A maker of multilayer circuit boards moves its magazine racks between machines by hand. It needs a driverless carrier that goes under a standing rack, centres itself, lifts the rack and takes it to the next machine: a factory jacking mobile robot. People walk in the same aisles. The boards are sensitive to static. If power fails, a raised rack must stay up.

It is a middle-priced product: cost matters, but stoppages cost the plant more. The maker is a mid-sized vehicle builder with its own cutting, bending, machining, welding and assembly. Outside suppliers offer castings, extrusions, mouldings, rubber, coatings, electronics and drives.

| Need | Target or limit |
|---|---|
| Volume | 200 a year |
| Payload | 300 kg; its centre up to 500 mm above the raised deck and within 50 mm of the middle |
| Rack, given | steel floor, underside 635 mm up; 700 mm clear between legs; two 25 mm locating holes 382 mm apart, in line with travel; code label midway |
| Rack's feet when carried | at least 30 mm off the floor |
| Robot's length, width | at most 900, 660 mm |
| Turning on the spot | within a 1,050 mm circle |
| Robot's mass | at most 200 kg (service lift) |
| Speed | at least 1.3 m/s empty, 0.8 m/s loaded |
| Lifting time | at most 6 s |
| Floor | hard, dry, with code markers; 5% ramps, 5 mm sills |
| Running time | 8 h on a charge |
| Charging dock, given | 48 V system; two contacts 32 mm apart, one above the other, centred 99 mm up |
| Surroundings | indoors, IP20, static-safe |
| Safety | ISO 3691-4 |

The designer's answer:

**What the rack and floor ask for**

The rack's floor is 635 mm up and its feet must rise 30 mm, so the pads have to reach 665 mm. Pads at 610 mm with a 60 mm stroke reach 670 mm. The locating pins stand 14 mm above the pads, at 624 mm, and pass under the rack with 11 mm to spare.

Loaded, the robot weighs about 470 kg, or 4,610 N. The hardest normal start is up a ramp: 470 × (0.49 + 0.3) + 92 N of rolling drag = 463 N. The load's centre may be 1,170 mm above the floor, so tipping limits the accelerations.

**Keeping the drive wheels on the ground**

Two driven wheels on one axle turn the robot on the spot, and casters carry the rest. On a rigid six-point chassis, a sill under a caster would unload a drive wheel.

Sprung drive wheels are the usual cure. For grip under load each would need about 990 N of spring force. Empty, the two would push up 1,980 N against a robot of 1,670 N and lift it off its casters.

I therefore hang each drive wheel and a rear caster on a rocker, and the front casters on a cross beam. The chassis stands on three pivots, and wheel load follows payload. The rocker pivot lies 130 mm behind the axle; the trailing caster touches the floor 192 mm behind the pivot. The front casters touch 268 mm ahead of the axle. For a centred load the drive wheels take 268/398 × 192/322 = 40%. With the robot's own rearward weight I estimate 43%.

Rockers and beam are 15 mm S355 plate, laser cut, with welded mounting pads. Each wheel runs 70 mm outside its rocker and twists it. With the payload off centre and in a curve I allow 1,500 N on a wheel. At the 15 × 35 mm neck the twist then gives a shear of 1,500 × 70 / (0.25 × 35 × 15²) = 53 MPa; bending from the wheel's thrust comes on top. S355 yields in shear at about 205 MPa, but fatigue at the pads' welds has still to be worked out. Polyurethane buffers stop each pivot at 3°.

**Drive**

Each wheel has a 48 V servo of 1.91 N m through a 16:1 right-angle gearbox: 1.91 × 16 × 0.92 = 28 N m rated, 84 N m peak. The ramp start needs 463 × 0.08 / 2 = 18.5 N m. At 3,000 rpm the 160 mm wheel runs at 1.57 m/s.

The gearbox's taper bearings carry the wheel. The polyurethane tread is moulded on a C45 hub and fills twelve drilled pockets, which key it.

**Lifting without blocking the middle**

The upward camera needs the centre of the deck, which rules out a central column. A scissor with 500 mm arms, its pins 150 mm apart in height when down, would need 3,160 / 0.314 = 10 kN through one screw, and the play of its joints would reach the deck.

Four Tr24×5 screws leave the middle open. With the load 50 mm off toward a corner, the worst screw carries about 1,150 N. The lead angle is 4.2° against a friction angle of 6° or more, so the screws hold the load if power fails, and even if the belt breaks.

One 25 mm belt links all four, so they can't drift apart as four separate motors could. A 20:1 planetary gearmotor drives it. Lifting 322 kg takes 3,160 × 0.005 / (2π × 0.35) = 7.2 N m, or 226 N at the pulley's 31.8 mm radius. The belt's working pull is 700 N. The drive is limited to 7,500 N of lift, which pulls 536 N.

Four 20 mm posts with ball bushings take the side loads. Nuts and bushings sit in holes 1 mm too wide and are tightened where screws and posts put them, so small errors in the holes' positions don't bind the lift. Hard stops lie 3 mm beyond each end of the stroke.

**Plates and the mass limit**

The base plate is 8 mm steel: low weight helps stability. Two 5 mm Z-section webs carry the lift's top plate. Top plate, carriage and deck are 6061 aluminium. In steel these three would add about 46 kg and take the robot past 200 kg.

**Covers at 200 a year**

Skirts and covers are 2 mm DC01, laser cut with rolled 50 mm corners, so they need no press tools. Wide holes and 1 mm seams absorb bending error. The hood is vacuum formed ABS. The wheel guards need bosses and a rebate, which sheet forming can't give; at 400 a year they are injection moulded.

**Seeing ahead, creeping astern**

One safety scanner looks out through a slot across the front, with 250° clear. Loaded at 1 m/s and braking at 0.6 m/s², it needs 0.83 m to stop. With wear, response and margins the field must reach 1.36 m; I set 1.4 m. A rack that overhangs the front bumper adds its overhang to this, so the buyer must give the rack's length.

A second scanner at the rear would need another slot where battery door and electronics are. I use a 30 mm deep switching edge there and accept 0.05 m/s astern. A bumper stop at 1 m/s² would use about 1.5 when backing down a ramp and might lift the front casters, so every stop astern brakes at 0.3 m/s². The edge then uses 3 mm to switch, 2.5 in the 50 ms of response and 4.2 in braking: 9.7 of its 18 mm of travel. From 0.1 m/s it would need 24.7. The edges also hold turns on the spot to 0.035 m/s at the wheels, so a quarter turn takes 0.26 × π/2 / 0.035 = 12 s.

A carried rack's legs stand outside the edges, which can't feel a person whom a leg pushes. Scanners at the rear must cover the rack's full width, astern and in turns; their place beside the battery door and their cost have to be worked out.

**Meeting rack and dock**

Conical stainless pins, 9 mm at the tip, enter the 25 mm holes with up to 8 mm of error. Rubber pads, level with the pins' flanges, share the rack's weight with them. Pads and deck coating are static-dissipative, and a strap trails on the floor. Two nickel-plated copper strips in an acetal block meet the dock's contacts. A contactor keeps them dead until the robot has docked.

**Power and cables**

A 48 V, 30 Ah battery holds 1,440 Wh. At an average of 150 W that is 9.6 h. It lies low at the rear and slides out through the door.

Most 48 V cables stay low by the bulkhead; most signal cables run over the electronics tray. Each wheel motor's cables have a free loop at the rocker. The deck's cables are tied to the limit-switch bracket and to the carriage, with a slack S between.

**Assembly and service**

Rockers and beam go on the base plate first, then the frame and the electronics tray, which is wired while the chassis is open. The skirts go on next. The lift is built on its top plate and lowered as a unit. The upper covers follow, then battery, hood, neck, bellows and deck.

Six screws free the rear door, for battery, main fuse and safety controller. Six rubber plugs in the pads hide the screws that hold the deck. With these and the bellows' screws undone and its three cables unplugged it comes off, and lead screws and belt can be reached.

**Check against the brief**

| Target | Verdict |
|---|---|
| 200 a year | met: no press tools; moulds only for guards, treads and hood |
| Payload 300 kg | drives and belt sized for it; rockers' fatigue to be worked out, stability to be tested |
| Fit under rack | met: 11 mm above the pins, 52 mm each side |
| Feet 30 mm up | met on a level floor: 35 mm; at the foot of a ramp missed by feet more than 5 / 0.05 = 100 mm ahead of the front casters, or 130 + 5 × 398 / (268 × 0.05) = 279 mm behind the axle: for such a rack the stroke must grow |
| Length, width | met: 803, 596 mm |
| Turning circle | met: 940 mm |
| Mass 200 kg | estimated at 170 kg; to be weighed |
| Speed | met: limited to 1.5 m/s empty, 1 m/s loaded |
| Lift in 6 s | met: 60 / 12.5 = 4.8 s |
| 5% ramp | torque met; stability to be tested |
| 5 mm sill | to be tested |
| 8 h | 9.6 h at 150 W; consumption to be tested |
| Dock | met: strips at 32 mm pitch, 99 mm up |
| IP20, static | to be tested |
| ISO 3691-4 | not met until scanners cover the rack's width astern and in turns; the rest to be assessed |
| Middle price | not costed |

Two weak spots remain. With the load 50 mm aft I estimate that the front casters lift at 1.1 m/s²; a ramp start already uses 0.8, and a stop while backing down a ramp 0.3 + 0.49 = 0.79. If they lift in the ramp test, these starts and stops must be made gentler. A sill needs an estimated friction of 0.51, which a dusty floor may not give. If it slips in the sill test, it needs larger casters. The rear ones already swivel in holes that end 10 mm from the base plate's edge, so plate and covers must grow; the limits on size and turning circle leave room for it.

The model that follows has neither the rear scanners nor larger casters. Its notes also still allow 0.1 m/s and a bumper stop at 1 m/s² astern, which must come down to 0.05 m/s and 0.3 m/s². The scanners hold up its release, as people walk behind the robot; the casters wait for the sill test.

design.py (build123d, millimetres) builds the pieces and their assembly, and ends with product, the parts list, where each made piece names the folder of its shop programs. Its other words: bodies: what moves as one, the first standing still; joins: how the copies of a body hold; joints: a tree, each at 0 in the pose drawn; stops: copies that meet at the end of a range; couples: gears, screws, belts and cables; rolls: how it runs on the floor; cables: drawn only; order: each copy with the way it comes from, and how far; show: about six seconds of the product at work; along: threaded on before the wire is fixed; slings: cloth or cord fast to two bodies; carries: the load of its use; yearly: how many are made in a year; spec: the ratings, loads, sizes and flows of such a product; drives: what moves each axis; tools: tool points with their payload. Part 1 of 4:

FILE: design.py
"""Jacking mobile robot for 300 kg: a differential-drive chassis under a four-screw lift. The front is -y, the robot's left +x."""
import math

from build123d import *


# ---------------------------------------------------------------- body and covers
HALF_W, HALF_L, CORNER = 272.5, 380, 50
GAP, COVER_HOLE = 1, 5.5  # the seams between covers, and their wide holes for M4, take up the bending tolerance
SHEET, BRACKET = 2, 3  # covers and brackets; both are bent on a radius of one thickness
CLEARANCE, BASE_T = 25, 8
FLOOR = CLEARANCE + BASE_T
SKIRT_FOOT, FRONT_SKIRT_TOP, REAR_SKIRT_TOP = FLOOR + 2 * SHEET, 158, 120
SHELF, TRIM, PLATE_T = 265, 342, 10
LIFT_FLOOR = TRIM + PLATE_T
HOOD_TOP, TRAY_FOOT, TRAY_TOP, DECK, DECK_T = 420, 450, 505, 606, 10
BUMPER_H, BUMPER_T, BUMPER_SCREW, BUMPER_EAR = 26, 13, (272, 46), 2
REAR_BUMPER_T = 30  # its depth astern
SEAM, CHEEK_ANGLE = 26, 50  # how the rear cover's cheek rises; the joint between the covers lies at its foot
TAB_W, TAB_IN, TAB_Y, BUMPER_LEAD_XS, BUMPER_LEAD_Z = 30, 15, 170, (69, 104), SKIRT_FOOT + 8  # the leads come in between the casters
FRONT_SCREW = (170, 106)
STAY_W, STAY_H, STAY_FOOT, STAY_SCREW, STAY_NUTS, REAR_STAY_X = 36, 133, 19, (10, 12), (FRONT_SCREW[1] - FLOOR, 107), 132  # the covers' brackets
CHEEK_SCREWS = ((-10, 27), (82, 17))  # along the cheek's edge, and behind it
VENT_YS, VENT_TOP, VENT_PITCH, VENT_L, VENT_W = (-184, -86), 240, 10, 68, 4
PANEL_TOP, PANEL_FOOT, PANEL_Z = 162, 121, 186  # half widths of the black front panel, and its lower edge
BAR_TOP, BAR_FOOT, BAR_H = 75, 91, 15
BAR_Z, FRONT_CAMERA_Z = PANEL_Z + BAR_H / 2, 252
CORNER_LIGHT_Z, CORNER_LIGHT_H, CORNER_LIGHT_LEG = 86, 14, 84
CORNER_LIGHT_BACK, LENS_T, LED_W, LED_T, LAMP_LAP, LED_END, LED_LEAD = 40, 2, 8, 1.4, 14, 5, 12
WAIST_X, WAIST_Y, NOSE_X, NOSE_Y, PANEL_START = 247, -126, 45, -231, -108
SHELF_SCREWS, WAIST_SCREW_OUT, PANEL_SHELF_SCREW = (60, 186), 17, (259, -15)
PANEL_TOP_SCREWS, WAIST_SCREW_IN, WAIST_TOP = ((230, -63), (230, 45)), 13, TRIM - 2 * SHEET
BUTTON_Z, STOP_Y, BUTTON_PITCH, BUTTON_HOLE, BUTTON_L = 301, 3, 44, 22.3, 34
BREAKER_ALONG, BREAKER_PITCH = 118, 42
ANTENNA_AT, ANTENNA_LEAN, MOUNT_T, MOUNT_SCREW = (233, 147), 25, 4, 22
FAN_Z, FAN_PITCH, CHARGE_SOCKET_AT = 275, 71.5, (200, 180)
HATCH_W, HATCH_ZS, DOOR_W, DOOR_ZS, DOOR_SCREW_Z, LINTEL = 212, (53, 318), 284, (52, 330), 305, (148, 18)  # the rear door and its opening
CHARGE_Z, STRIP_PITCH, STRIP_L, STRIP_W, STRIP_T, STRIP_SCREW = 99, 32, 138, 18, 5, 54
INSULATOR_L, INSULATOR_W, INSULATOR_T, INSULATOR_SCREW, STRIP_PROUD = 178, 64, 14, (81, 22), 2
TERMINAL_L, TERMINAL_SLOT, LUG_T, LUG_L, LUG_D = 12, (14, 8.2), 1.2, 17, 6
CHARGE_Y, CHARGE_FOOT_SCREW = -HALF_L - 1 + INSULATOR_T, (40, -350)
ARCH_R, GUARD_R, GUARD_H, GUARD_FOOT, GUARD_EYE = 92, 111, 24, 30, 61
GUARD_SCREW_R, GUARD_SCREW_ANGLES, GUARD_SEAT, GUARD_HOLE = 100, (58, 122, 190, 350), 5, 4.5  # wide holes for M3: the nuts lie in four sheets
RING_R, RING_W = 87, 6
HOOD_WALL, HOOD_EDGE, HOOD_DRAFT = 3, 5.5, 1.5  # the draft lets it leave the forming tool
GROOVE_YS, GROOVE_W, GROOVE_D, GROOVE_ROOT, GROOVE_MOUTH, GROOVE_SCREW_IN = (-250, 0, 250), 14, 13.5, 5, 8, 6
HOOD_FRONT_SCREW, CLIP_SCREW = (20, 369), (10, -367)
NECK_X, NECK_Y, NECK_FOOT, NECK_LIP = 251.5, 359, 40, 22
NECK_SIDE_SCREWS, NECK_END_SCREWS, NECK_FOOT_IN, NECK_LIP_IN = (-290, 0, 290), (-130, 130), 31, 13
FACET_CUT, FACET_RISE, TRAY_LIP = 50, 35, 20
FRAME_SCREW_IN, FRAME_SCREW_YS, FRAME_SCREW_XS = 7.5, (-300, -100, 100, 300), (-150, 150)
BELLOWS_X, BELLOWS_Y, FOLDS, FOLD_PITCH, FOLD_DEPTH = 268, 376, 15, 5.5, 14
DECK_X, DECK_Y, DECK_EYE, DECK_SCREW_IN = 250, 358, 88, 7
DECK_SCREW_YS, DECK_SCREW_XS = (-336, -168, 0, 168, 336), (-147, 0, 147)
DECK_SLOTS, DECK_HOLES, DECK_HOLE_PAIRS = ((30, 49), (70, 49), (30, 88), (70, 88)), ((54, -157),), ((142, -100), (217, 284))
RACK_SENSORS, BRIDGE_SCREW = ((-122, -222), (132, 143)), (142, -16)
PIN_Y, PIN_FLANGE, PIN_FLANGE_T, PIN_CIRCLE, PIN_SPIGOT = 191, 76, 4, 56, 20
PAD_T, END_PAD_Y, SIDE_PAD_X = 4, 315, 210
PAD_PLUG = 20  # over each of the deck's six screws
SCANNER_LAMP, BUMPER_CAP = (24, -27), 24

# ---------------------------------------------------------------- running gear
WHEEL_D, WHEEL_W, TRACK, TREAD = 160, 40, 520, 7.5
AXLE = WHEEL_D / 2
HUB_FACE, HUB_WEB, HUB_RECESS, HUB_SPIGOT, HUB_CIRCLE = -8, 10, 66, 25, 44
CAP_D, CAP_T, CAP_CIRCLE = 100, 14, 82
PEGS, PEG_D, PEG_L, PEG_POINT = 12, 8, 3, 2.4  # drilled pockets in the rim, which the tread fills
ROCKER_X, ROCKER_Y, REAR_CASTER_Y, BEAM_Y, FRONT_CASTER_X, ROCK = 190, 130, 300, -290, 140, 3
ARM_T, TENON = 15, 30
MOUNT_PAD, MOUNT_PAD_T, MOUNT_BOLT = 80, 8, 28
CASTER_H, CASTER_D, CASTER_TRAIL, CASTER_WELL = 100, 75, 22, 140
PIVOT_D, PIVOT_HALF, SEAT_T, SEAT_FOOT_T, SEAT_BOLT = 22, 28, 18, 12, 37
PIVOT_BEARING = (17, 40, 12)  # 6203
JOURNAL_D, PRESS_D, RELIEF_W, RELIEF_DEPTH = PIVOT_BEARING[0] + 0.01, PIVOT_D + 0.08, 2, 0.25
PIVOT_FITS = ((JOURNAL_D, -PIVOT_HALF, -1), (PRESS_D, ARM_T / 2, -1), (JOURNAL_D, PIVOT_HALF, 1))  # each ground diameter, its shoulder, and the way it runs from there
BUFFER_D, BUFFER_H, ROCKER_BUFFERS, BEAM_BUFFER = 30, 15, (83, -66), 53  # from the pivots: as far out as caster wells and gearbox allow
GEARBOX_WELL, MOTOR_WELL, ENCODER_WELL, MOTOR_WELL_Y = (88, 90), (68, 160), (48, 200), -114  # windows in the base plate, into which they swing
CUBE, CUBE_INPUT, WHEEL_RATIO = 76, 68, 16
SERVO, SERVO_PILOT, SERVO_CIRCLE, SERVO_SHAFT, SERVO_FLANGE = 60, 50, 70, 14, 8  # 60 mm servo face
DRIVE_STACK, LIFT_STACK, BRAKE_L, ENCODER_L = 77, 62, 35, 22

# ---------------------------------------------------------------- frame and electrics
WEB_X, WEB_T, WEB_R, WEB_FLANGE, WEB_FOOT_L, WEB_TOP_L, WEB_NOSE = 140, 5, 6, 45, 210, 115, 245
WEB_IN, WEB_BOLT_OUT, WEB_FOOT_YS, WEB_TOP_YS = WEB_X - WEB_T, 20, (-195, -110, 110, 195), (-95, -32, 32, 95)
BULKHEAD_Y, BULKHEAD_T, BULKHEAD_FOOT, BULKHEAD_TOP, BULKHEAD_SCREW_Y, BULKHEAD_SCREW_ZS = -37, 4, 52, 228, -56, (66, 106, 146)
E_TRAY, E_TRAY_YS, E_TRAY_X, E_TRAY_RIM, E_TRAY_SCREW_X = 235, (-20, 342), WEB_IN - 2, 17, 115
LEDGE_Y, LEDGE_L, LEDGE_LEG, LEDGE_PITCH, LEDGE_SCREW_Z = 122, 160, 29, 120, 215  # the angles that carry the tray
SCANNER_Y, SCANNER_Z, SCANNER_BODY, SCANNER_BOLT, SCANNER_SCREW_Y, SCANNER_SCREW_ZS = -298, 205, 80, 25, -198, (168, 188)
WHEEL_SERVO_AT, CHOPPER_AT, EAR, EAR_T = (-115, 195), (115, 185), 12, 3
BATTERY, BATTERY_Y, BATTERY_Z, BATTERY_FLANGE, BATTERY_PLAY = (200, 280, 165), 200, 55, 4, 1.5  # it lies above the rear bumper
BATTERY_STUD_X, BATTERY_SCREW_X, BATTERY_END, BATTERY_FOOT_L, RAIL_X, RAIL_SCREW = 76, 90, 154, 332, 64, (46, 120)
WEB_WINDOW, BULKHEAD_WINDOW, PLATE_WINDOW, WINDOW_R = (70, 40), (30, 50), (170, 130), 10  # cable ways
WEB_WINDOWS, BULKHEAD_WINDOWS, PLATE_WINDOWS = ((48, 292), (-48, 292), (0, 190), (122, 115), (-122, 115)), ((101, 92), (-101, 92), (101, 185), (-101, 185)), ((0, -25),)
STRAP_Y = 130
FLOOR_EYE, FLOOR_BRIDGE_H, FLOOR_BRIDGE_X, FLOOR_BRIDGE_SCREW, CAMERA_SCREW = 70, 82, 43, (62, 0), 16
CAMERA_L, READING_DISTANCE, DECK_BRIDGE_X = 44, 100, 72  # from the upward lens to the code on the rack, of which it sees 92 through the deck's eye
DECK_BRIDGE_H = READING_DISTANCE + CAMERA_L + SHEET - DECK_T - PAD_T
CAMERA_SOCKET, CAMERA_PLUG_L, CAMERA_PLUG_HOLE = 14, 45, 18
IO_BOARD, IO_BOARD_AT, IO_BOARD_HOLES = (150, 100), (-48, 288), [(x, y) for x in (-70, 0, 70) for y in (-45, 45)]
IO_PLUGS = {"supply": (65, 10), "right light": (-58, 42), "fan": (-46, 42), "front light": (-34, 42), "speaker": (-22, 42),
            "start": (42, 42), "left light": (56, 42), "drives": (-53, -42), "computer": (-32, -42), "wireless": (-14, -42), "safety": (50, -42)}
TIE_BASE, TIE_OFFSET, TIE_RISE = 3.5, 10, 6.5  # a tie mount: its lead lies so far beside its screw, and so far off the sheet
CHARGE_LEAD_X, CHARGE_TIE_YS, BUMPER_TIE_Y, STAY_TIE = 48, (-252, -320), -296, 122
LIGHT_BOARD, LIGHT_BOARD_HOLE, LIGHT_BOARD_PLUG, BOARD_T, STANDOFF = (180, 20), 85, (-74, 0), 1.6, 12

# ---------------------------------------------------------------- lift
STROKE, OVERRUN, LEAD, LIFT_RATIO = 60, 3, 5, 20
SCREW_AT, POST_AT, LIFT_MOTOR_Y, IDLER_AT = (140, 150), (175, 235), -190, (52, -131.5)
THRUST_BEARING, THRUST_SUNK, HOUSING_CIRCLE, LIFT_FLANGE_T = (15, 35, 22), 2, 82, 8  # a pair of 7202
BEARING_SHIM, BEARING_SPACER = (25, THRUST_BEARING[1], 0.3), (21, 7, 15.1)  # the pair may be 0.5 under its width: DIN 988 shims are chosen for an end play under 0.05
JOURNAL_SHORT, THREAD_RELIEF, THREAD_PAST = 1.5, (13.4, 2.5), 2  # the locknut's M15x1 runs out in a DIN 76 relief that begins under the bearing
PULLEY_Z, PULLEY_H, PULLEY_D, PULLEY_FLANGE, PULLEY_TEETH = LIFT_FLOOR - THRUST_SUNK + THRUST_BEARING[2], 37, 62.5, 71, 40  # GT3 5M
BELT_Z, BELT_W, BELT_T, IDLER_D, IDLER_H, IDLER_THROW = PULLEY_Z + 9.5, 25, 2, 40, 28, 2
IDLER_Z, IDLER_HEX, KEY_Z, KEY_L = PULLEY_Z + 8, (19, 5), 9, 25
CARRIAGE_Z, CARRIAGE_T, CARRIAGE_X, CARRIAGE_Y, CARRIAGE_EYE = 428, 12, 205, 300, 200
SCREW_D, NUT_D, NUT_L, NUT_FLANGE, NUT_FLANGE_T, NUT_CIRCLE, LOCKNUT_H = 24, 36, 50, 61, 12, 48, 8  # ISO 2904 Tr24x5
FLOAT, DRIVER_HOLE = 1, 11  # nuts and bushings lie in oversize holes; the way for a driver to the screws below
POST_D, BUSH_D, BUSH_L, BUSH_CIRCLE, SOCKET_CIRCLE, SOCKET_SPIGOT, SOCKET_FLOOR = 20, 32, 42, 43, 44, 24, 16  # LMF20
BUSH_TOP = CARRIAGE_Z + CARRIAGE_T + LIFT_FLANGE_T
SOCKET_H, POST_TOP, STOP_CAP_T = BUSH_TOP - BUSH_L - OVERRUN - LIFT_FLOOR, BUSH_TOP + STROKE + OVERRUN, 6
COLUMN_D, COLUMN_SUNK, COLUMN_SIDE, COLUMN_END = 30, 2, (182, 100), 280
PILLAR_THREAD, SOCKET_PILOT = 17, 3.5
COLUMN_Z = CARRIAGE_Z + CARRIAGE_T - COLUMN_SUNK
LIFT_GEAR_BOLT, LIFT_GEAR_L, LIMIT_Y, LIMIT_SCREW = (38, 28), 62, 82, (10, 60)
SWITCH_L, LIMIT_GAP = 32, 1  # on the carriage's aluminium the switches have under half of their range
LIMIT_ZS = (CARRIAGE_Z + CARRIAGE_T / 2, CARRIAGE_Z + CARRIAGE_T / 2 + STROKE)

PITCH = {2: 0.4, 3: 0.5, 4: 0.7, 5: 0.8, 6: 1, 8: 1.25}  # metric coarse
CLEAR = {2: 2.4, 3: 3.4, 4: 4.5, 5: 5.5, 6: 6.6, 8: 9}  # ISO 273 medium
CLINCH = {3: 4.2, 4: 5.4, 6: 8.7}  # holes for clinch nuts and standoffs
UP, DOWN, LEFT, RIGHT, AHEAD, BEHIND = (0, 0, 1), (0, 0, -1), (1, 0, 0), (-1, 0, 0), (0, -1, 0), (0, 1, 0)
CUT, CENTRE = Mode.SUBTRACT, ((0, 0),)


# ================================================================ planes, patterns and features
def level(z):
    return Plane.XY.offset(z)


def side(x):
    """Upright at x, looking left; its coordinates are y and z."""
    return Plane.YZ.offset(x)


def front(y):
    """Upright at y, looking ahead; its coordinates are x and z."""
    return Plane.XZ.offset(-y)


def facing(origin, way, up=UP):
    return Plane(origin, x_dir=Vector(up).cross(Vector(way)), z_dir=way)


def both(x, y):
    return [(x, y), (-x, y)]


def four(x, y):
    return [(x, y), (-x, y), (x, -y), (-x, -y)]


def polar(r, angles):
    return [(r * math.cos(math.radians(a)), r * math.sin(math.radians(a))) for a in angles]


def bolt_circle(d, count, start=0):
    return polar(d / 2, [start + 360 * k / count for k in range(count)])


def around(centres, spots):
    return [(x + u, y + v) for x, y in centres for u, v in spots]


def mirrored(half):
    """A whole outline from the corners of its +x half."""
    return [*half, *[(-c[0], *c[1:]) for c in reversed(half)]]


def outline(plane, corners):
    """A sketch through corners (u, v), or (u, v, radius) where one is rounded."""
    with BuildSketch(plane) as sketch:
        Polygon(*[c[:2] for c in corners], align=None)
        for corner in corners:
            if len(corner) > 2:
                fillet(sketch.vertices().sort_by_distance((*corner[:2], 0))[0], corner[2])
    return sketch.sketch


def prism(plane, corners, depth, mode=Mode.ADD):
    extrude(outline(plane, corners), depth, dir=plane.z_dir, mode=mode)


def slab(plane, width, height, depth, radius=0, at=CENTRE, mode=Mode.ADD):
    with BuildSketch(plane) as sketch:
        with Locations(*at):
            RectangleRounded(width, height, radius) if radius else Rectangle(width, height)
    extrude(sketch.sketch, depth, dir=plane.z_dir, mode=mode)


def slots(plane, length, width, depth, at=CENTRE, angle=0, mode=CUT):
    with BuildSketch(plane) as sketch:
        with Locations(*at):
            SlotOverall(length, width, rotation=angle)
    extrude(sketch.sketch, depth, dir=plane.z_dir, mode=mode)


def rod(plane, d, depth, at=CENTRE, mode=Mode.ADD):
    with BuildSketch(plane) as sketch:
        with Locations(*at):
            Circle(d / 2)
    extrude(sketch.sketch, depth, dir=plane.z_dir, mode=mode)


def hexagon(plane, across, depth, mode=Mode.ADD):
    with BuildSketch(plane) as sketch:
        RegularPolygon(across / 2, 6, major_radius=False)
    extrude(sketch.sketch, depth, dir=plane.z_dir, mode=mode)


def turned(profile, mode=Mode.ADD):
    """Revolves corners (radius, z) about z."""
    revolve(outline(Plane.XZ, profile), Axis.Z, mode=mode)


def drill(plane, at, d, depth):
    """Holes into the face that plane lies on; a thread is a hole of its major diameter."""
    rod(plane, d, -depth, at, CUT)


def countersink(plane, at, size, depth):
    """Clearance holes for ISO 10642 screws."""
    drill(plane, at, CLEAR[size], depth)
    with Locations(*[Location(plane) * Pos(*spot) for spot in at]):
        Cone(size / 2, 1.12 * size, 0.62 * size, align=(Align.CENTER, Align.CENTER, Align.MAX), mode=CUT)


def tap_blind(plane, at, size, depth):
    drill(plane, at, size, depth)
    drill(plane, at, round(size - PITCH[size], 1), depth + 3 * PITCH[size])


def strip(path, t, r=None):
    """The section of a bent sheet: path is one face, the metal lies to its left, r is the inside radius."""
    r, points = r or t, [Vector(*p) for p in path]
    ways = [(b - a).normalized() for a, b in zip(points, points[1:])]
    lefts = [Vector(-w.Y, w.X) for w in ways]
    near, far = [path[0]], [tuple(points[0] + lefts[0] * t)[:2]]
    for k in range(1, len(path) - 1):
        outer = ways[k - 1].cross(ways[k]).Z > 0
        mitre = points[k] + (lefts[k - 1] + lefts[k]) * (t / (1 + lefts[k - 1].dot(lefts[k])))
        near.append((*path[k], r + t if outer else r))
        far.append((mitre.X, mitre.Y, r if outer else r + t))
    return [*near, path[-1], tuple(points[-1] + lefts[-1] * t)[:2], *reversed(far)]


def edge(origin, outward, through):
    """The edge of a sheet: y leads off it, z through its thickness, x along it."""
    return facing(origin, through, outward)


def flange(root, span, angle, leaf, t=SHEET, r=None):
    """Bends a leaf off an edge, toward its z if the angle is positive. leaf: a length or an outline. Gives the leaf's plane."""
    r, (a, b) = r or t, span
    hinge = Axis(root.from_local_coords((0, 0, t + r if angle > 0 else -r)), root.x_dir * math.copysign(1, angle))
    section = outline(Plane(root.origin, x_dir=root.x_dir, z_dir=-root.y_dir), [(a, 0), (b, 0), (b, t), (a, t)])
    revolve(section, hinge, abs(angle))
    swung = lambda v: Vector(v).rotate(Axis((0, 0, 0), hinge.direction), abs(angle))
    onward = Plane(hinge.position + swung(root.origin - hinge.position), x_dir=root.x_dir, z_dir=swung(root.z_dir))
    prism(onward, leaf if isinstance(leaf, list) else [(a, 0), (b, 0), (b, leaf), (a, leaf)], t)
    return onward


def eared(length, half, r=3):
    """The outline of a leaf with round outer corners, from -half to half along its bend."""
    return [(-half, 0), (half, 0), (half, length, r), (-half, length, r)]


def on(plane, spots=CENTRE):
    """Places on a plane, with z along its normal."""
    return [Location(plane) * Pos(*spot) for spot in spots]


def each(frames, places):
    return [frame * place for frame in frames for place in places]


def under(z):
    """Level at z, looking down; its coordinates are x and -y."""
    return Plane((0, 0, z), x_dir=LEFT, z_dir=DOWN)


def sides(x, spots):
    """Places at (y, z) on the left side and on the right, looking outward."""
    return [Location(facing((way * x, y, z), (way, 0, 0))) for way in (1, -1) for y, z in spots]


# ================================================================ where things stand
HERE, QUARTER, TURNED = Location(), Rot(0, 0, 90), Rot(0, 0, 180)
WHEELS = sides(TRACK / 2, [(0, AXLE)])
GUARDS = sides(HALF_W, [(0, AXLE)])
GEARBOXES = [place * Rot(0, 0, turn) for place, turn in zip(sides(ROCKER_X, [(0, AXLE)]), (0, 180))]
DRIVE_MOTORS = [Location(facing((x, -CUBE_INPUT, AXLE), BEHIND)) for x in (ROCKER_X, -ROCKER_X)]
PIVOTS = [Pos(ROCKER_X, ROCKER_Y, AXLE), Pos(-ROCKER_X, ROCKER_Y, AXLE), Pos(0, BEAM_Y, AXLE) * Rot(0, 0, 90)]
SEATS = each(PIVOTS, sides(PIVOT_HALF, CENTRE))
CASTER_SPOTS = both(ROCKER_X, REAR_CASTER_Y) + both(FRONT_CASTER_X, BEAM_Y)
CASTERS = on(level(0), CASTER_SPOTS)
GEARBOX_PADS = on(level(AXLE + CUBE / 2), both(ROCKER_X, 0))
MOUNT_PADS = GEARBOX_PADS + [place * Pos(0, 0, CASTER_H) * Rot(0, 0, turn) for place, turn in zip(CASTERS, (0, 0, 90, 90))]
SEAT_SOLE = facing((0, FLOOR - AXLE, SEAT_T / 2), (0, 1, 0), DOWN)
BUFFERS = [pivot * Pos(0, y, FLOOR - AXLE) for pivot, ys in zip(PIVOTS, (ROCKER_BUFFERS, ROCKER_BUFFERS, (BEAM_BUFFER, -BEAM_BUFFER))) for y in ys]
SEAT_DOWELS = each(SEATS, on(SEAT_SOLE.offset(-BASE_T)))
SEAT_SCREWS = each(SEATS, on(SEAT_SOLE.offset(SEAT_FOOT_T), both(SEAT_BOLT, 0)))
WEB_FEET = [spot for y in WEB_FOOT_YS for spot in both(WEB_X - WEB_BOLT_OUT, y)]
WEB_HEADS = [spot for y in WEB_TOP_YS for spot in both(WEB_IN + WEB_BOLT_OUT, y)]
WEB_DOWELS = both(WEB_IN + WEB_BOLT_OUT, 0)
LEDGES, RAILS = ([Pos(0, y, 0) * turn for turn in (HERE, TURNED)] for y in (LEDGE_Y, BATTERY_Y))
LEDGE_SCREWS = around([(LEDGE_Y, LEDGE_SCREW_Z)], both(LEDGE_PITCH / 2, 0))
E_TRAY_SPOTS = around([(0, LEDGE_Y)], four(E_TRAY_SCREW_X, LEDGE_PITCH / 2))
TAB_SPOTS = four(HALF_W - TAB_IN, TAB_Y)
STAYS = [Pos(way * x, y, z) * turn for x, y, z, turn in ((FRONT_SCREW[0], SHEET - HALF_L, FLOOR, HERE), (REAR_STAY_X, HALF_L - SHEET, FLOOR, TURNED), (FRONT_SCREW[0], HALF_L - SHEET, TRIM, Rot(180, 0, 0)))
         for way in (1, -1)]
STAY_FEET = each(STAYS, on(level(BRACKET), both(*STAY_SCREW)))
COVER_SCREWS = each(STAYS[:2] + STAYS[4:], on(front(-SHEET), [(0, STAY_NUTS[0])]))
DOOR_SPOTS = [spot for z in (*[FLOOR + nut for nut in STAY_NUTS], DOOR_SCREW_Z) for spot in both(REAR_STAY_X, z)]
RAIL_SPOTS = around([(0, BATTERY_Y)], four(*RAIL_SCREW))
BATTERY_STUDS = on(level(BATTERY_Z), both(BATTERY_STUD_X, BATTERY_Y - BATTERY_END))
GUARD_SPOTS = polar(GUARD_SCREW_R, GUARD_SCREW_ANGLES)
CHEEK_UP = Vector(*polar(1, [CHEEK_ANGLE])[0])
CHEEK_BACK = Vector(CHEEK_UP.Y, -CHEEK_UP.X)
CHEEK_SPOTS = [tuple(Vector(SEAM, SHELF) + CHEEK_UP * s + CHEEK_BACK * n)[:2] for s, n in CHEEK_SCREWS]
WAIST_WAY = Vector(WAIST_X - NOSE_X, WAIST_Y - NOSE_Y).normalized()
WAIST_OUT = Vector(WAIST_WAY.Y, -WAIST_WAY.X)
WAIST_SPOTS, WAIST_TOP_SPOTS = ([spot for s in SHELF_SCREWS for spot in both(*tuple(Vector(NOSE_X, NOSE_Y) + WAIST_WAY * s + WAIST_OUT * out)[:2])] for out in (WAIST_SCREW_OUT, -WAIST_SCREW_IN))
SHELF_SPOTS = WAIST_SPOTS + both(*PANEL_SHELF_SCREW)
HANGER_SPOTS = WAIST_TOP_SPOTS + [s for spot in PANEL_TOP_SCREWS for s in both(*spot)]
BREAKER_FACE = facing((-NOSE_X - WAIST_WAY.X * BREAKER_ALONG, NOSE_Y + WAIST_WAY.Y * BREAKER_ALONG, BUTTON_Z), (-WAIST_OUT.X, WAIST_OUT.Y, 0))
BREAKER_SPOTS = [(0, BREAKER_PITCH / 2), (0, -BREAKER_PITCH / 2)]
STOP_BUTTONS = sides(WAIST_X, [(STOP_Y, BUTTON_Z)])
SELECTOR, START_BUTTON = on(side(WAIST_X), [(STOP_Y - k * BUTTON_PITCH, BUTTON_Z) for k in (1, 2)])
ANTENNA = Plane(on(side(HALF_W), [ANTENNA_AT])[0] * Rot(0, 0, -ANTENNA_LEAN))
REAR_FACE, FAN_FACE = facing((0, HALF_L, 0), BEHIND), facing((0, HALF_L + SHEET, FAN_Z), BEHIND)
CHARGE_SOCKET = Location(facing((CHARGE_SOCKET_AT[0], HALF_L, CHARGE_SOCKET_AT[1]), BEHIND))
CORNERS = [Pos(x, HALF_L - CORNER, CORNER_LIGHT_Z) * Rot(0, turn, 0) for x, turn in ((HALF_W - CORNER, 0), (CORNER - HALF_W, 180))]
INSULATOR = Location(facing((0, CHARGE_Y, CHARGE_Z), AHEAD))
STRIP_SPOTS = [(0, STRIP_PITCH / 2), (0, -STRIP_PITCH / 2)]
STRIPS = each([INSULATOR], on(level(INSULATOR_T + STRIP_PROUD - STRIP_T), STRIP_SPOTS))
BACKING_Y = SHEET + BRACKET - HALF_L
HOOD_FACE = Plane(Pos(0, -HALF_L, LIFT_FLOOR) * Rot(90 - HOOD_DRAFT, 0, 0))
HOOD_FRONT_SPOTS = both(HOOD_FRONT_SCREW[0], HOOD_FRONT_SCREW[1] - LIFT_FLOOR)
GROOVE_SPOTS = [spot for y in GROOVE_YS for spot in both(HALF_W - GROOVE_SCREW_IN, y)]
NECK_SIDES, NECK_ENDS = sides(NECK_X, [(0, LIFT_FLOOR)]), [Location(facing((0, way * NECK_Y, LIFT_FLOOR), (0, way, 0))) for way in (1, -1)]
FRAME_SPOTS = [s for y in FRAME_SCREW_YS for s in both(HALF_W - FRAME_SCREW_IN, y)] + [(x, way * (HALF_L - FRAME_SCREW_IN)) for x in FRAME_SCREW_XS for way in (1, -1)]
DECK_SPOTS = [s for y in DECK_SCREW_YS for s in both(DECK_X - DECK_SCREW_IN, y)] + [(x, way * (DECK_Y - DECK_SCREW_IN)) for x in DECK_SCREW_XS for way in (1, -1)]
PIN_SPOTS = [(0, -PIN_Y), (0, PIN_Y)]
SCREW_SPOTS, POST_SPOTS, IDLER_SPOTS = four(*SCREW_AT), four(*POST_AT), both(*IDLER_AT)
PULLEY_SPOTS = [*SCREW_SPOTS, (0, LIFT_MOTOR_Y)]
IDLER_BOLTS = around(IDLER_SPOTS, [(0, IDLER_THROW)])
COLUMN_SPOTS = [*four(*COLUMN_SIDE), (0, COLUMN_END), (0, -COLUMN_END)]
HOUSING_BOLTS, SOCKET_BOLTS, BUSH_BOLTS = bolt_circle(HOUSING_CIRCLE, 4, 45), bolt_circle(SOCKET_CIRCLE, 3, 90), bolt_circle(BUSH_CIRCLE, 4, 45)
NUT_BOLTS, SERVO_BOLTS = bolt_circle(NUT_CIRCLE, 4, 45), bolt_circle(SERVO_CIRCLE, 4, 45)
LIFT_GEAR_BOLTS = around([(0, LIFT_MOTOR_Y)], four(*LIFT_GEAR_BOLT))
LIFT_MOTOR = Pos(0, LIFT_MOTOR_Y, LIFT_FLOOR - LIFT_GEAR_L) * Rot(0, 0, -90)
SCANNER = Pos(0, SCANNER_Y, SCANNER_Z)
FLOOR_BRIDGE, DECK_BRIDGE = Pos(0, 0, FLOOR), Location(under(DECK - DECK_T))
CAMERAS = [FLOOR_BRIDGE * QUARTER * Location(under(FLOOR_BRIDGE_H - SHEET)), DECK_BRIDGE * TURNED * Location(under(DECK_BRIDGE_H - SHEET))]
CAMERA_SOCKET_FACE = facing((0, 22, CAMERA_SOCKET), BEHIND)
CAMERA_PLUGS = each(CAMERAS, on(CAMERA_SOCKET_FACE))
IO_BOARD_PLACE = Pos(*IO_BOARD_AT, E_TRAY - BRACKET + STANDOFF)
LIGHT_BOARD_PLACE = Location(facing((0, SHEET - HALF_L + STANDOFF + BOARD_T, BAR_Z), AHEAD))
BUMPER_LEADS = [Location(facing((x, way * HALF_L, BUMPER_LEAD_Z), (0, -way, 0))) for x, way in zip(BUMPER_LEAD_XS, (-1, 1))]
SHELF_TIE_SPOTS = [*[spot for y in CHARGE_TIE_YS for spot in both(CHARGE_LEAD_X - TIE_OFFSET, y)], (BUMPER_LEAD_XS[0] + TIE_OFFSET, BUMPER_TIE_Y)]
CHARGE_TIE_SPOT, STAY_TIE_FACE = (BUMPER_LEAD_XS[0] + TIE_OFFSET, CHARGE_Z), Plane((0, BRACKET, STAY_TIE), x_dir=LEFT, z_dir=BEHIND)
TIES = [*[Location(Plane((x, y, SCANNER_Z - BRACKET), x_dir=way, z_dir=DOWN)) for (x, y), way in zip(SHELF_TIE_SPOTS, (LEFT, RIGHT, LEFT, RIGHT, RIGHT))],
        Location(Plane((CHARGE_TIE_SPOT[0], CHARGE_Y + BRACKET, CHARGE_TIE_SPOT[1]), x_dir=RIGHT, z_dir=BEHIND)),
        *[STAYS[k] * Location(STAY_TIE_FACE) * turn for k, turn in ((2, HERE), (4, HERE), (5, TURNED))]]


def neck_spots(inset):
    return [s for y in NECK_SIDE_SCREWS for s in both(NECK_X - inset, y)] + [(x, way * (NECK_Y - inset)) for x in NECK_END_SCREWS for way in (1, -1)]


def ears(size):
    """The screw holes of a cased unit (length, width, height): one in each end, or two on a wide one."""
    return four(size[0] / 2 + EAR / 2, size[1] / 2 - 8) if size[1] > 60 else both(size[0] / 2 + EAR / 2, 0)


def sockets(size, count):
    """The sockets of a cased unit, in a row on its top; more than a dozen stand in three rows."""
    rows = (size[1] / 4, -size[1] / 4, 0) if count > 12 else (0,)
    count //= len(rows)
    return [((k - (count - 1) / 2) * size[0] / count, y) for y in rows for k in range(count)]


# The cased units: size, sockets and places
ON_TRAY, BEFORE_BULKHEAD, BEHIND_BULKHEAD = level(E_TRAY), front(BULKHEAD_Y - BULKHEAD_T), facing((0, BULKHEAD_Y, 0), BEHIND)
UNITS = {
    "Servo drive": ((110, 70, 32), 7, sides(WEB_X, [WHEEL_SERVO_AT]) + on(BEFORE_BULKHEAD, [(0, 185)])),
    "Contactor": ((48, 40, 45), 3, each(on(BEFORE_BULKHEAD, [(-60, 98), (0, 98), (60, 98)]), [QUARTER])),
    "Brake chopper": ((100, 40, 25), 1, sides(WEB_X, [CHOPPER_AT])[1:]),
    "Bus block": ((160, 24, 22), 11, on(BEHIND_BULKHEAD, [(0, 143)])),
    "Fuse holder": ((48, 30, 22), 2, each(on(ON_TRAY, [(44.5, 298)]), [QUARTER])),
    "Computer": ((140, 110, 42), 7, on(ON_TRAY, [(-22, 172)])),
    "Safety controller": ((126, 60, 45), 21, each(on(ON_TRAY, [(92, 263)]), [QUARTER])),
    "Converter": ((90, 60, 35), 3, on(ON_TRAY, [(-48, 78)])),
    "Brake battery": ((70, 50, 30), 2, on(ON_TRAY, [(58, 78)])),
    "Wireless client": ((60, 50, 28), 3, on(ON_TRAY, [(58, 14)])),
    "Speaker": ((50, 50, 25), 1, on(ON_TRAY, [(-58, 14)])),
    "Front camera": ((30, 16, 14), 1, on(facing((0, BACKING_Y, FRONT_CAMERA_Z), BEHIND))),
}
TRAY_UNITS = ("Fuse holder", "Computer", "Safety controller", "Converter", "Brake battery", "Wireless client", "Speaker")


def unit_screws(name, which=slice(None), rise=EAR_T):
    size, _, places = UNITS[name]
    return each(places[which], on(level(rise), ears(size)))


def seen_from(plane, places):
    """Where places lie in a plane's own coordinates."""
    return [tuple(plane.to_local_coords(place.position))[:2] for place in places]


BULKHEAD_UNIT_SCREWS = unit_screws("Servo drive", slice(2, 3)) + [p for name in ("Contactor", "Bus block") for p in unit_screws(name)]
TRAY_UNIT_SCREWS = [p for name in TRAY_UNITS for p in unit_screws(name)]


# ================================================================ frame
def make_base_plate():
    top = level(FLOOR)
    with BuildPart() as plate:
        slab(level(CLEARANCE), 2 * HALF_W, 2 * HALF_L, BASE_T, CORNER)
        slab(top, 2 * WHEEL_W, WHEEL_D - 12, -BASE_T, 6, both(HALF_W, 0), CUT)
        slab(top, *GEARBOX_WELL, -BASE_T, 6, both(ROCKER_X + 3, 0), CUT)
        for well in (MOTOR_WELL, ENCODER_WELL):
            slab(top, *well, -BASE_T, 6, both(ROCKER_X, MOTOR_WELL_Y), CUT)
        drill(top, CASTER_SPOTS, CASTER_WELL, BASE_T)
        drill(top, CENTRE, FLOOR_EYE, BASE_T)
        drill(top, seen_from(top, SEAT_SCREWS), 8, BASE_T)
        drill(top, seen_from(top, SEAT_DOWELS + BUFFERS) + WEB_FEET, 6, BASE_T)
        drill(top, [*both(*CHARGE_FOOT_SCREW), (0, STRAP_Y), *RAIL_SPOTS], 5, BASE_T)
        drill(top, TAB_SPOTS + seen_from(top, STAY_FEET[:8]) + both(*FLOOR_BRIDGE_SCREW), 4, BASE_T)
    return plate.part


def make_frame_web():
    """A Z section: the foot turns inward, the head outward. Its hole pattern is the same at both ends, so it serves both sides."""
    outside, foot, head = side(WEB_X), FLOOR + WEB_T + WEB_R, TRIM - WEB_T - WEB_R
    reach = WEB_FLANGE - WEB_T - WEB_R
    frame_screws = [(BULKHEAD_SCREW_Y, z) for z in BULKHEAD_SCREW_ZS] + [(SCANNER_SCREW_Y, z) for z in SCANNER_SCREW_ZS] + LEDGE_SCREWS
    with BuildPart() as web:
        prism(side(WEB_IN), mirrored([(WEB_FOOT_L, foot), (WEB_FOOT_L, WEB_NOSE, 10), (WEB_TOP_L, WEB_NOSE + 27, 10), (WEB_TOP_L, head)]), WEB_T)
        flange(edge((WEB_IN, 0, foot), DOWN, LEFT), (-WEB_FOOT_L, WEB_FOOT_L), -90, eared(reach, WEB_FOOT_L, 5), WEB_T, WEB_R)
        flange(edge((WEB_IN, 0, head), UP, LEFT), (-WEB_TOP_L, WEB_TOP_L), 90, eared(reach, WEB_TOP_L, 5), WEB_T, WEB_R)
        slab(outside, *WEB_WINDOW, -WEB_T, WINDOW_R, WEB_WINDOWS, CUT)
        drill(outside, [s for y, z in frame_screws for s in both(y, z)], CLEAR[4], WEB_T)
        drill(outside, around(both(*WHEEL_SERVO_AT), ears(UNITS["Servo drive"][0])) + around(both(*CHOPPER_AT), ears(UNITS["Brake chopper"][0])), 4, WEB_T)
        drill(level(FLOOR + WEB_T), WEB_FEET[::2], CLEAR[6], WEB_T)
        drill(level(TRIM), WEB_HEADS[::2], CLINCH[6], WEB_T)
        drill(level(TRIM), WEB_DOWELS[:1], CLEAR[6], WEB_T)
    return web.part


def make_bulkhead():
    lip = BULKHEAD_Y - 30
    with BuildPart() as wall:
        prism(level(BULKHEAD_FOOT), strip([(WEB_IN, lip), (WEB_IN, BULKHEAD_Y), (-WEB_IN, BULKHEAD_Y), (-WEB_IN, lip)], BULKHEAD_T), BULKHEAD_TOP - BULKHEAD_FOOT)
        slab(BEFORE_BULKHEAD, *BULKHEAD_WINDOW, -BULKHEAD_T, WINDOW_R, BULKHEAD_WINDOWS, CUT)
        slab(level(BULKHEAD_TOP), 2 * WEB_IN, 26, BULKHEAD_SCREW_ZS[-1] + 12 - BULKHEAD_TOP, at=[(0, lip + 6)], mode=CUT)  # clears the wheel drives' screws
        drill(BEFORE_BULKHEAD, seen_from(BEFORE_BULKHEAD, BULKHEAD_UNIT_SCREWS), 4, BULKHEAD_T)
        drill(side(WEB_IN), [(BULKHEAD_SCREW_Y, z) for z in BULKHEAD_SCREW_ZS], 4, 2 * WEB_IN)
    return wall.part


def make_electronics_tray():
    """It is lowered between the webs on two ledges, and wired before the lift goes on. Board, fuse and safety controller stand at the rear door."""
    foot, rim = E_TRAY - BRACKET, E_TRAY + E_TRAY_RIM
    with BuildPart() as tray:
        prism(front(E_TRAY_YS[1]), strip([(-E_TRAY_X, rim), (-E_TRAY_X, foot), (E_TRAY_X, foot), (E_TRAY_X, rim)], BRACKET), E_TRAY_YS[1] - E_TRAY_YS[0])
        drill(ON_TRAY, seen_from(ON_TRAY, TRAY_UNIT_SCREWS), CLINCH[4], BRACKET)
        drill(ON_TRAY, around([IO_BOARD_AT], IO_BOARD_HOLES), CLINCH[3], BRACKET)
        drill(ON_TRAY, E_TRAY_SPOTS, COVER_HOLE, BRACKET)
    return tray.part


def make_tray_ledge():
    top = E_TRAY - BRACKET
    with BuildPart() as ledge:
        prism(front(LEDGE_L / 2), strip([(WEB_IN, top - LEDGE_LEG), (WEB_IN, top), (WEB_IN - LEDGE_LEG, top)], BRACKET), LEDGE_L)
        drill(side(WEB_IN), both(LEDGE_PITCH / 2, LEDGE_SCREW_Z), CLINCH[4], BRACKET)
        drill(level(top), four(E_TRAY_SCREW_X, LEDGE_PITCH / 2)[::2], CLINCH[4], BRACKET)
    return ledge.part


def make_battery_rail():
    """Foot, shelf and guide lip. Both ends have the same holes, so it serves both sides."""
    shelf, lip = BATTERY_Z - BRACKET, BATTERY[0] / 2 + BATTERY_PLAY + BRACKET
    with BuildPart() as rail:
        prism(front(BATTERY_FOOT_L / 2), strip([(RAIL_SCREW[0] - 10, FLOOR), (RAIL_X, FLOOR), (RAIL_X, shelf), (lip, shelf), (lip, BATTERY_Z + 16)], BRACKET), BATTERY_FOOT_L)
        drill(level(FLOOR + BRACKET), four(*RAIL_SCREW)[::2], CLEAR[6], BRACKET)
        drill(level(BATTERY_Z), four(BATTERY_STUD_X, BATTERY_END)[::2], CLEAR[6], BRACKET)
        drill(level(BATTERY_Z), four(BATTERY_SCREW_X, BATTERY_END)[::2], CLINCH[6], BRACKET)
    return rail.part


def make_scanner_shelf():
    foot, root, back, nose = SCANNER_Z - BRACKET, WEB_IN - 2 * BRACKET, SCANNER_SCREW_Y + 16, SCANNER_Y - SCANNER_BODY / 2 - 4
    with BuildPart() as shelf:
        prism(level(foot), mirrored([(50, nose, 8), (root, back - 100), (root, back), (95, back, 5), (95, back - 55, 12)]), BRACKET)
        for way in (1, -1):
            flange(edge((way * root, back - 50, foot), (way, 0, 0), UP), (-50, 50), -90, eared(42, 50, 5), BRACKET)
        drill(level(SCANNER_Z), around([(0, SCANNER_Y)], four(SCANNER_BOLT, SCANNER_BOLT)), CLEAR[5], BRACKET)
        drill(level(SCANNER_Z), SHELF_TIE_SPOTS, 3, BRACKET)
        drill(side(WEB_IN), [(SCANNER_SCREW_Y, z) for z in SCANNER_SCREW_ZS], CLINCH[4], 2 * WEB_IN)
    return shelf.part


def camera_bridge(height, half, width, screw):
    """A hat section that holds a code camera on its axis."""
    with BuildPart() as bridge:
        path = [(-screw[0] - 10, 0), (-half, 0), (-half, height - SHEET), (half, height - SHEET), (half, 0), (screw[0] + 10, 0)]
        prism(front(width / 2), strip(path, SHEET), width)
    return bridge.part


def make_floor_bridge():
    """The camera's M12 plug leaves sideways, through a leg."""
    with BuildPart() as bridge:
        add(camera_bridge(FLOOR_BRIDGE_H, FLOOR_BRIDGE_X, 44, FLOOR_BRIDGE_SCREW))
        drill(level(FLOOR_BRIDGE_H), polar(CAMERA_SCREW, (90, 270)), CLEAR[4], SHEET)
        drill(side(FLOOR_BRIDGE_SCREW[0]), [(0, FLOOR_BRIDGE_H - SHEET - CAMERA_SOCKET)], CAMERA_PLUG_HOLE, FLOOR_BRIDGE_SCREW[0])
        drill(level(SHEET), both(*FLOOR_BRIDGE_SCREW), CLEAR[4], SHEET)
    return bridge.part


def make_deck_bridge():
    """Holds the upward camera at its reading distance. It is as wide as it is deep, so the brake's punch clears its legs."""
    with BuildPart() as bridge:
        add(camera_bridge(DECK_BRIDGE_H, DECK_BRIDGE_X, 54, BRIDGE_SCREW))
        drill(level(DECK_BRIDGE_H), both(CAMERA_SCREW, 0), CLEAR[4], SHEET)
        drill(level(SHEET), both(BRIDGE_SCREW[0], -BRIDGE_SCREW[1]), CLINCH[4], SHEET)
    return bridge.part


# ================================================================ running gear
def sole(y):
    """A corner of an arm's underside, which rises each way so that it lands flat on a buffer."""
    lean = math.radians(ROCK)
    return y, (FLOOR + BUFFER_H - AXLE) / math.cos(lean) + abs(y) * math.tan(lean)


def make_rocker_arm():
    """About its pivot, which lies nearer the drive wheel and so loads it more: the gearbox hangs under the front end, the caster under the rear.."""
    gear, caster = CUBE / 2 + MOUNT_PAD_T, CASTER_H + MOUNT_PAD_T - AXLE
    nose, tail = -ROCKER_Y - 36, REAR_CASTER_Y - ROCKER_Y + 36
    heel, toe = ROCKER_BUFFERS[0] + BUFFER_D / 2 + 2, ROCKER_BUFFERS[1] - BUFFER_D / 2 - 2
    with BuildPart() as arm:
        prism(side(-ARM_T / 2), [(nose, gear), (toe, gear, 6), (*sole(toe), 2), sole(0), sole(heel), (heel + 20, caster, 8), (tail, caster),
                                 (tail, caster + 14, 4), (heel + 20, 58, 30), (35, 34, 30), (-30, 34, 30), (toe + 18, 86, 20), (nose, gear + 20, 4)], ARM_T)
        slab(side(-ARM_T / 2), TENON, 12, ARM_T, at=[(-ROCKER_Y, gear), (REAR_CASTER_Y - ROCKER_Y, caster)])
        drill(side(ARM_T / 2), CENTRE, PIVOT_D, ARM_T)
    return arm.part


def make_caster_beam():
    caster, tip = CASTER_H + MOUNT_PAD_T - AXLE, FRONT_CASTER_X + 36
    with BuildPart() as beam:
        prism(side(-ARM_T / 2), [sole(0), *mirrored([sole(BEAM_BUFFER + BUFFER_D / 2 + 2), (92, caster, 8), (tip, caster), (tip, caster + 14, 4), (90, 60, 30), (35, 36, 30)])], ARM_T)
        slab(side(-ARM_T / 2), TENON, 12, ARM_T, at=both(FRONT_CASTER_X, caster))
        drill(side(ARM_T / 2), CENTRE, PIVOT_D, ARM_T)
    return beam.part


def make_mounting_pad():
    """Located by the arm's tenon and fillet welded to it.."""
    top = level(MOUNT_PAD_T)
    with BuildPart() as pad:
        slab(Plane.XY, MOUNT_PAD, MOUNT_PAD, MOUNT_PAD_T, 8)
        slab(top, ARM_T + 0.3, TENON + 0.3, -MOUNT_PAD_T, mode=CUT)
        drill(top, four(MOUNT_BOLT, MOUNT_BOLT), CLEAR[8], MOUNT_PAD_T)
        drill(top, both(MOUNT_BOLT, 0), 6, MOUNT_PAD_T)
    return pad.part


def pivot_pin_profile():
    journal, end, seat, lead, grip = JOURNAL_D / 2, PIVOT_HALF + PIVOT_BEARING[2], PRESS_D / 2, PIVOT_D / 2 - 0.2, ARM_T / 2
    return [(0, -end), (journal - 0.8, -end), (journal, 0.8 - end), (journal, -PIVOT_HALF), (lead, -PIVOT_HALF), (lead, -grip - 1), (seat, -grip), (seat, grip),
            (14, grip), (14, grip + 4.5), (13.5, grip + 5), (lead, grip + 5), (lead, PIVOT_HALF), (journal, PIVOT_HALF), (journal, end - 0.8), (journal - 0.8, end), (0, end)]

def make_pivot_pin():
    """Pressed into the arm up to its collar."""
    with BuildPart() as pin:
        turned(pivot_pin_profile())
        for d, z, way in PIVOT_FITS:
            turned([(d / 2 - RELIEF_DEPTH, z), (d / 2, z), (d / 2, z + way * RELIEF_W), (d / 2 - RELIEF_DEPTH, z + way * RELIEF_W)], CUT)
    return pin.part


def make_pivot_seat():
    """H7 seat of a 6203.."""
    sole, foot, half = FLOOR - AXLE, SEAT_BOLT + 9, PIVOT_BEARING[1] / 2 + 7
    with BuildPart() as seat:
        prism(Plane.XY, mirrored([(foot, sole), (foot, sole + SEAT_FOOT_T), (half, sole + SEAT_FOOT_T, 3.5), (half, half, 14)]), SEAT_T)
        rod(Plane.XY, PIVOT_BEARING[1], PIVOT_BEARING[2], mode=CUT)
        rod(Plane.XY, 34, SEAT_T, mode=CUT)
        chamfer(seat.edges().filter_by(GeomType.CIRCLE).group_by(Axis.Z)[0].sort_by(SortBy.LENGTH)[-1], 0.5)
        rod(SEAT_SOLE, CLEAR[8], SEAT_FOOT_T, both(SEAT_BOLT, 0), CUT)
        rod(SEAT_SOLE, 6, 10, mode=CUT)
    return seat.part


def wheel_hub_profile():
    rim, half, web = WHEEL_D / 2 - TREAD, WHEEL_W / 2, HUB_FACE + HUB_WEB
    return [(HUB_SPIGOT / 2, HUB_FACE + 0.5), (HUB_SPIGOT / 2 + 0.5, HUB_FACE), (rim - 9, HUB_FACE), (rim - 9, 0.5 - half), (rim - 8.5, -half), (rim, -half), (rim, half),
            (HUB_RECESS / 2 + 0.5, half), (HUB_RECESS / 2, half - 0.5), (HUB_RECESS / 2, web), (HUB_SPIGOT / 2, web)]


PEG_FACES = [facing((x, y, 0), (x, y, 0)) for x, y in bolt_circle(WHEEL_D - 2 * TREAD, PEGS)]


def tread_pegs():
    """They key the tread to the rim, round and across.."""
    with BuildPart() as pegs:
        for face in PEG_FACES:
            section = Plane(face.origin, x_dir=UP, z_dir=face.x_dir)
            revolve(outline(section, [(0, 1), (PEG_D / 2, 1), (PEG_D / 2, -PEG_L), (0, -PEG_L - PEG_POINT)]), Axis(face.origin, face.z_dir))
    return pegs.part


def make_wheel_hub():
    with BuildPart() as hub:
        turned(wheel_hub_profile())
        add(tread_pegs(), mode=CUT)
        drill(level(HUB_FACE + HUB_WEB), bolt_circle(HUB_CIRCLE, 6, 30), CLEAR[6], HUB_WEB)
        tap_blind(level(WHEEL_W / 2), bolt_circle(CAP_CIRCLE, 3, 90), 4, 9)
    return hub.part


def make_tyre():
    """Polyurethane, moulded on the phosphated and primed rim and into its pockets, with a slight crown."""
    rim, half = WHEEL_D / 2 - TREAD, WHEEL_W / 2
    with BuildPart() as tyre:
        turned([(rim, -half), (AXLE - 0.35, -half, 2), (AXLE, 0), (AXLE - 0.35, half, 2), (rim, half)])
        add(tread_pegs())
    return tyre.part


def hub_cap_profile():
    spigot = HUB_RECESS / 2 - 0.05
    return [(0, CAP_T - 4), (spigot - 4, CAP_T - 4), (spigot - 4, -3), (spigot - 0.5, -3), (spigot, -2.5), (spigot, 0), (CAP_D / 2, 0), (CAP_D / 2, CAP_T - 2), (CAP_D / 2 - 2, CAP_T), (0, CAP_T)]


def make_hub_cap():
    with BuildPart() as cap:
        turned(hub_cap_profile())
        countersink(level(CAP_T), bolt_circle(CAP_CIRCLE, 3, 90), 4, CAP_T)
    return cap.part


GUARD_FACE, GUARD_LEDGE = GUARD_H - 0.5, RING_R - RING_W - 0.2
GUARD_DOME = [(GUARD_R, 0), (GUARD_R - 0.2, 9, 9), (RING_R + 3, GUARD_H, 3), (RING_R + 0.2, GUARD_H)]
GUARD_INSIDE = [(GUARD_EYE, GUARD_H - 6), (GUARD_LEDGE - 2, GUARD_FACE - 2.7, 3), (RING_R + 2, GUARD_FACE - 2.7, 3), (GUARD_R - 3.2, 7, 6), (GUARD_R - 3, 0)]


def guard_bosses():
    with BuildPart() as bosses:
        with Locations(*GUARD_SPOTS):
            Cone(6.3, 6.6, GUARD_H, align=(Align.CENTER, Align.CENTER, Align.MIN))
        turned([(0, 0), *GUARD_DOME, (0, GUARD_H)], Mode.INTERSECT)
    return bosses.part


def make_wheel_guard():
    """A moulded shell over the wheel, with four sunk screws and a rebate for the trim ring."""
    rebate = [(RING_R + 0.2, GUARD_FACE), (GUARD_LEDGE, GUARD_FACE), (GUARD_LEDGE, GUARD_H)]
    with BuildPart() as guard:
        turned([*GUARD_DOME, *rebate, (GUARD_LEDGE - 2, GUARD_H), (GUARD_EYE, GUARD_H - 3), *GUARD_INSIDE])
        add(guard_bosses())
        with Locations(*on(level(GUARD_SEAT), GUARD_SPOTS)):
            Cone(4.25, 4.65, GUARD_H, align=(Align.CENTER, Align.CENTER, Align.MIN), mode=CUT)
        drill(level(GUARD_SEAT), GUARD_SPOTS, GUARD_HOLE, GUARD_SEAT)
        split(bisect_by=Plane(Pos(0, GUARD_FOOT - AXLE, 0) * Rot(89, 0, 0)), keep=Keep.BOTTOM)
    return guard.part


def make_trim_ring():
    with BuildPart() as ring:
        rod(Plane.XY, 2 * RING_R, SHEET)
        rod(Plane.XY, 2 * (RING_R - RING_W), SHEET, mode=CUT)
        split(bisect_by=front(GUARD_FOOT - AXLE), keep=Keep.BOTTOM)
    return ring.part


# ================================================================ covers of the chassis
def wrap(way, end, foot, top):
    """A cover rolled round the front (way -1) or the rear (1), from y = end on both sides, with the wheel arches and the holes of the guards' nuts."""
    x, y = way * HALF_W, way * HALF_L
    prism(level(foot), strip([(x, end), (x, y), (-x, y), (-x, end)], SHEET, CORNER - SHEET), top - foot)
    drill(side(HALF_W), [(0, AXLE)], 2 * ARCH_R, 2 * HALF_W)
    drill(side(HALF_W), around([(0, AXLE)], GUARD_SPOTS), CLINCH[3], 2 * HALF_W)


def skirt_tabs(way):
    """A foot on each side that is screwed to the base plate, and the bumper's cable hole."""
    for x, inward in ((HALF_W, RIGHT), (-HALF_W, LEFT)):
        flange(edge((x, way * TAB_Y, SKIRT_FOOT), DOWN, inward), (-TAB_W / 2, TAB_W / 2), 90, eared(TAB_IN + 3, TAB_W / 2))
    drill(level(FLOOR + SHEET), TAB_SPOTS, COVER_HOLE, SHEET)
    rod(Plane(BUMPER_LEADS[way > 0]), 7, SHEET, mode=CUT)


def make_cover_bracket():
    """Stands on the base plate or hangs from the top plate, and takes the covers' screws and a tie mount.."""
    with BuildPart() as bracket:
        prism(side(-STAY_W / 2), strip([(0, STAY_H), (0, 0), (STAY_FOOT, 0)], BRACKET), STAY_W)
        drill(level(BRACKET), both(*STAY_SCREW), COVER_HOLE, BRACKET)
        drill(front(0), [(0, z) for z in STAY_NUTS], CLINCH[4], BRACKET)
        drill(STAY_TIE_FACE, CENTRE, 3, BRACKET)
    return bracket.part


def make_front_skirt():
    with BuildPart() as skirt:
        wrap(-1, -55, SKIRT_FOOT, FRONT_SKIRT_TOP - GAP)
        skirt_tabs(-1)
        slab(front(-HALF_L), INSULATOR_L + 2 * GAP, INSULATOR_W + 2 * GAP, -SHEET, 4 + GAP, [(0, CHARGE_Z)], CUT)
        drill(front(-HALF_L), both(*FRONT_SCREW), COVER_HOLE, SHEET)
    return skirt.part


def hatch():
    """The opening behind the rear door, through skirt and cover.."""
    slab(REAR_FACE, HATCH_W, HATCH_ZS[1] - HATCH_ZS[0], -SHEET, 2, [(0, sum(HATCH_ZS) / 2)], CUT)


def make_rear_skirt():
    slot = [2 * (CORNER + leg - LED_END + 1) for leg in (CORNER_LIGHT_BACK, CORNER_LIGHT_LEG)]
    with BuildPart() as skirt:
        wrap(1, 70, SKIRT_FOOT, REAR_SKIRT_TOP - GAP)
        skirt_tabs(1)
        hatch()
        slab(level(CORNER_LIGHT_Z - LED_W / 2 - 0.5), *slot, LED_W + 1, at=both(HALF_W, HALF_L), mode=CUT)  # the LED strips lie in these
        drill(REAR_FACE, DOOR_SPOTS[:2], COVER_HOLE, SHEET)
        drill(side(HALF_W), [BUMPER_SCREW], CLINCH[3], 2 * HALF_W)
    return skirt.part


def panel_corners(gap, top):
    lean = (PANEL_TOP - PANEL_FOOT) / (SHELF - PANEL_Z)
    return [(PANEL_FOOT + gap, PANEL_Z - gap, 14), (PANEL_TOP + gap + lean * (top - SHELF), top)]


def make_front_cover():
    vents = [(y, VENT_TOP - k * VENT_PITCH) for y in VENT_YS for k in range(4)]
    with BuildPart() as cover:
        wrap(-1, SEAM - GAP, FRONT_SKIRT_TOP, SHELF - SHEET)
        prism(front(-HALF_L), mirrored(panel_corners(0.3, SHELF)), -SHEET, CUT)
        slots(side(HALF_W), VENT_L, VENT_W, -2 * HALF_W, vents)
    return cover.part


def make_shelf():
    """The floor of the scanner slot, welded on the front cover and ground flush."""
    waist, well = (WAIST_X + SHEET, WAIST_Y - 1.2), SCANNER_BODY / 2 + 2
    nose = NOSE_Y - SHEET / WAIST_WAY.X + (well - NOSE_X) * WAIST_WAY.Y / WAIST_WAY.X
    with BuildPart() as shelf:
        prism(level(SHELF - SHEET), mirrored([(PANEL_TOP + 0.3, SHEET - HALF_L), (PANEL_TOP + 0.3, -HALF_L), (HALF_W, -HALF_L, CORNER), (HALF_W, SEAM - GAP), (waist[0], SEAM - GAP),
                                              (*waist, 4), (well, nose), (well, SCANNER_Y - 35, 2)]), SHEET)
        drill(level(SHELF), SHELF_SPOTS, COVER_HOLE, SHEET)
    return shelf.part


def make_panel_backing():
    """Spot welded behind the front cover: it carries panel, light and camera.."""
    half, face = PANEL_TOP + 23, front(BACKING_Y - BRACKET)
    with BuildPart() as backing:
        prism(face, mirrored([(half, PANEL_Z - 18, 5), (half, SHELF - SHEET - 1, 3)]), -BRACKET)
        slots(face, 2 * BAR_TOP - 10, BAR_H - 6, -BRACKET, [(0, BAR_Z)])
        drill(face, [(0, FRONT_CAMERA_Z)], 13, BRACKET)
        drill(face, both(LIGHT_BOARD_HOLE, BAR_Z), CLINCH[3], BRACKET)
        drill(face, seen_from(face, unit_screws("Front camera")), 2, BRACKET)
    return backing.part


def make_front_panel():
    with BuildPart() as panel:
        prism(front(SHEET - HALF_L), mirrored([(BAR_TOP + 0.2, PANEL_Z + BAR_H + 0.2, 2), (BAR_FOOT + 0.4, PANEL_Z), *panel_corners(0, SHELF)]), SHEET)
        drill(front(-HALF_L), [(0, FRONT_CAMERA_Z)], 13, SHEET)
    return panel.part


def make_light_bar():
    with BuildPart() as bar:
        prism(Plane.XY, mirrored([(BAR_FOOT, -BAR_H / 2, 0.5), (BAR_TOP, BAR_H / 2, 2)]), 3)
    return bar.part
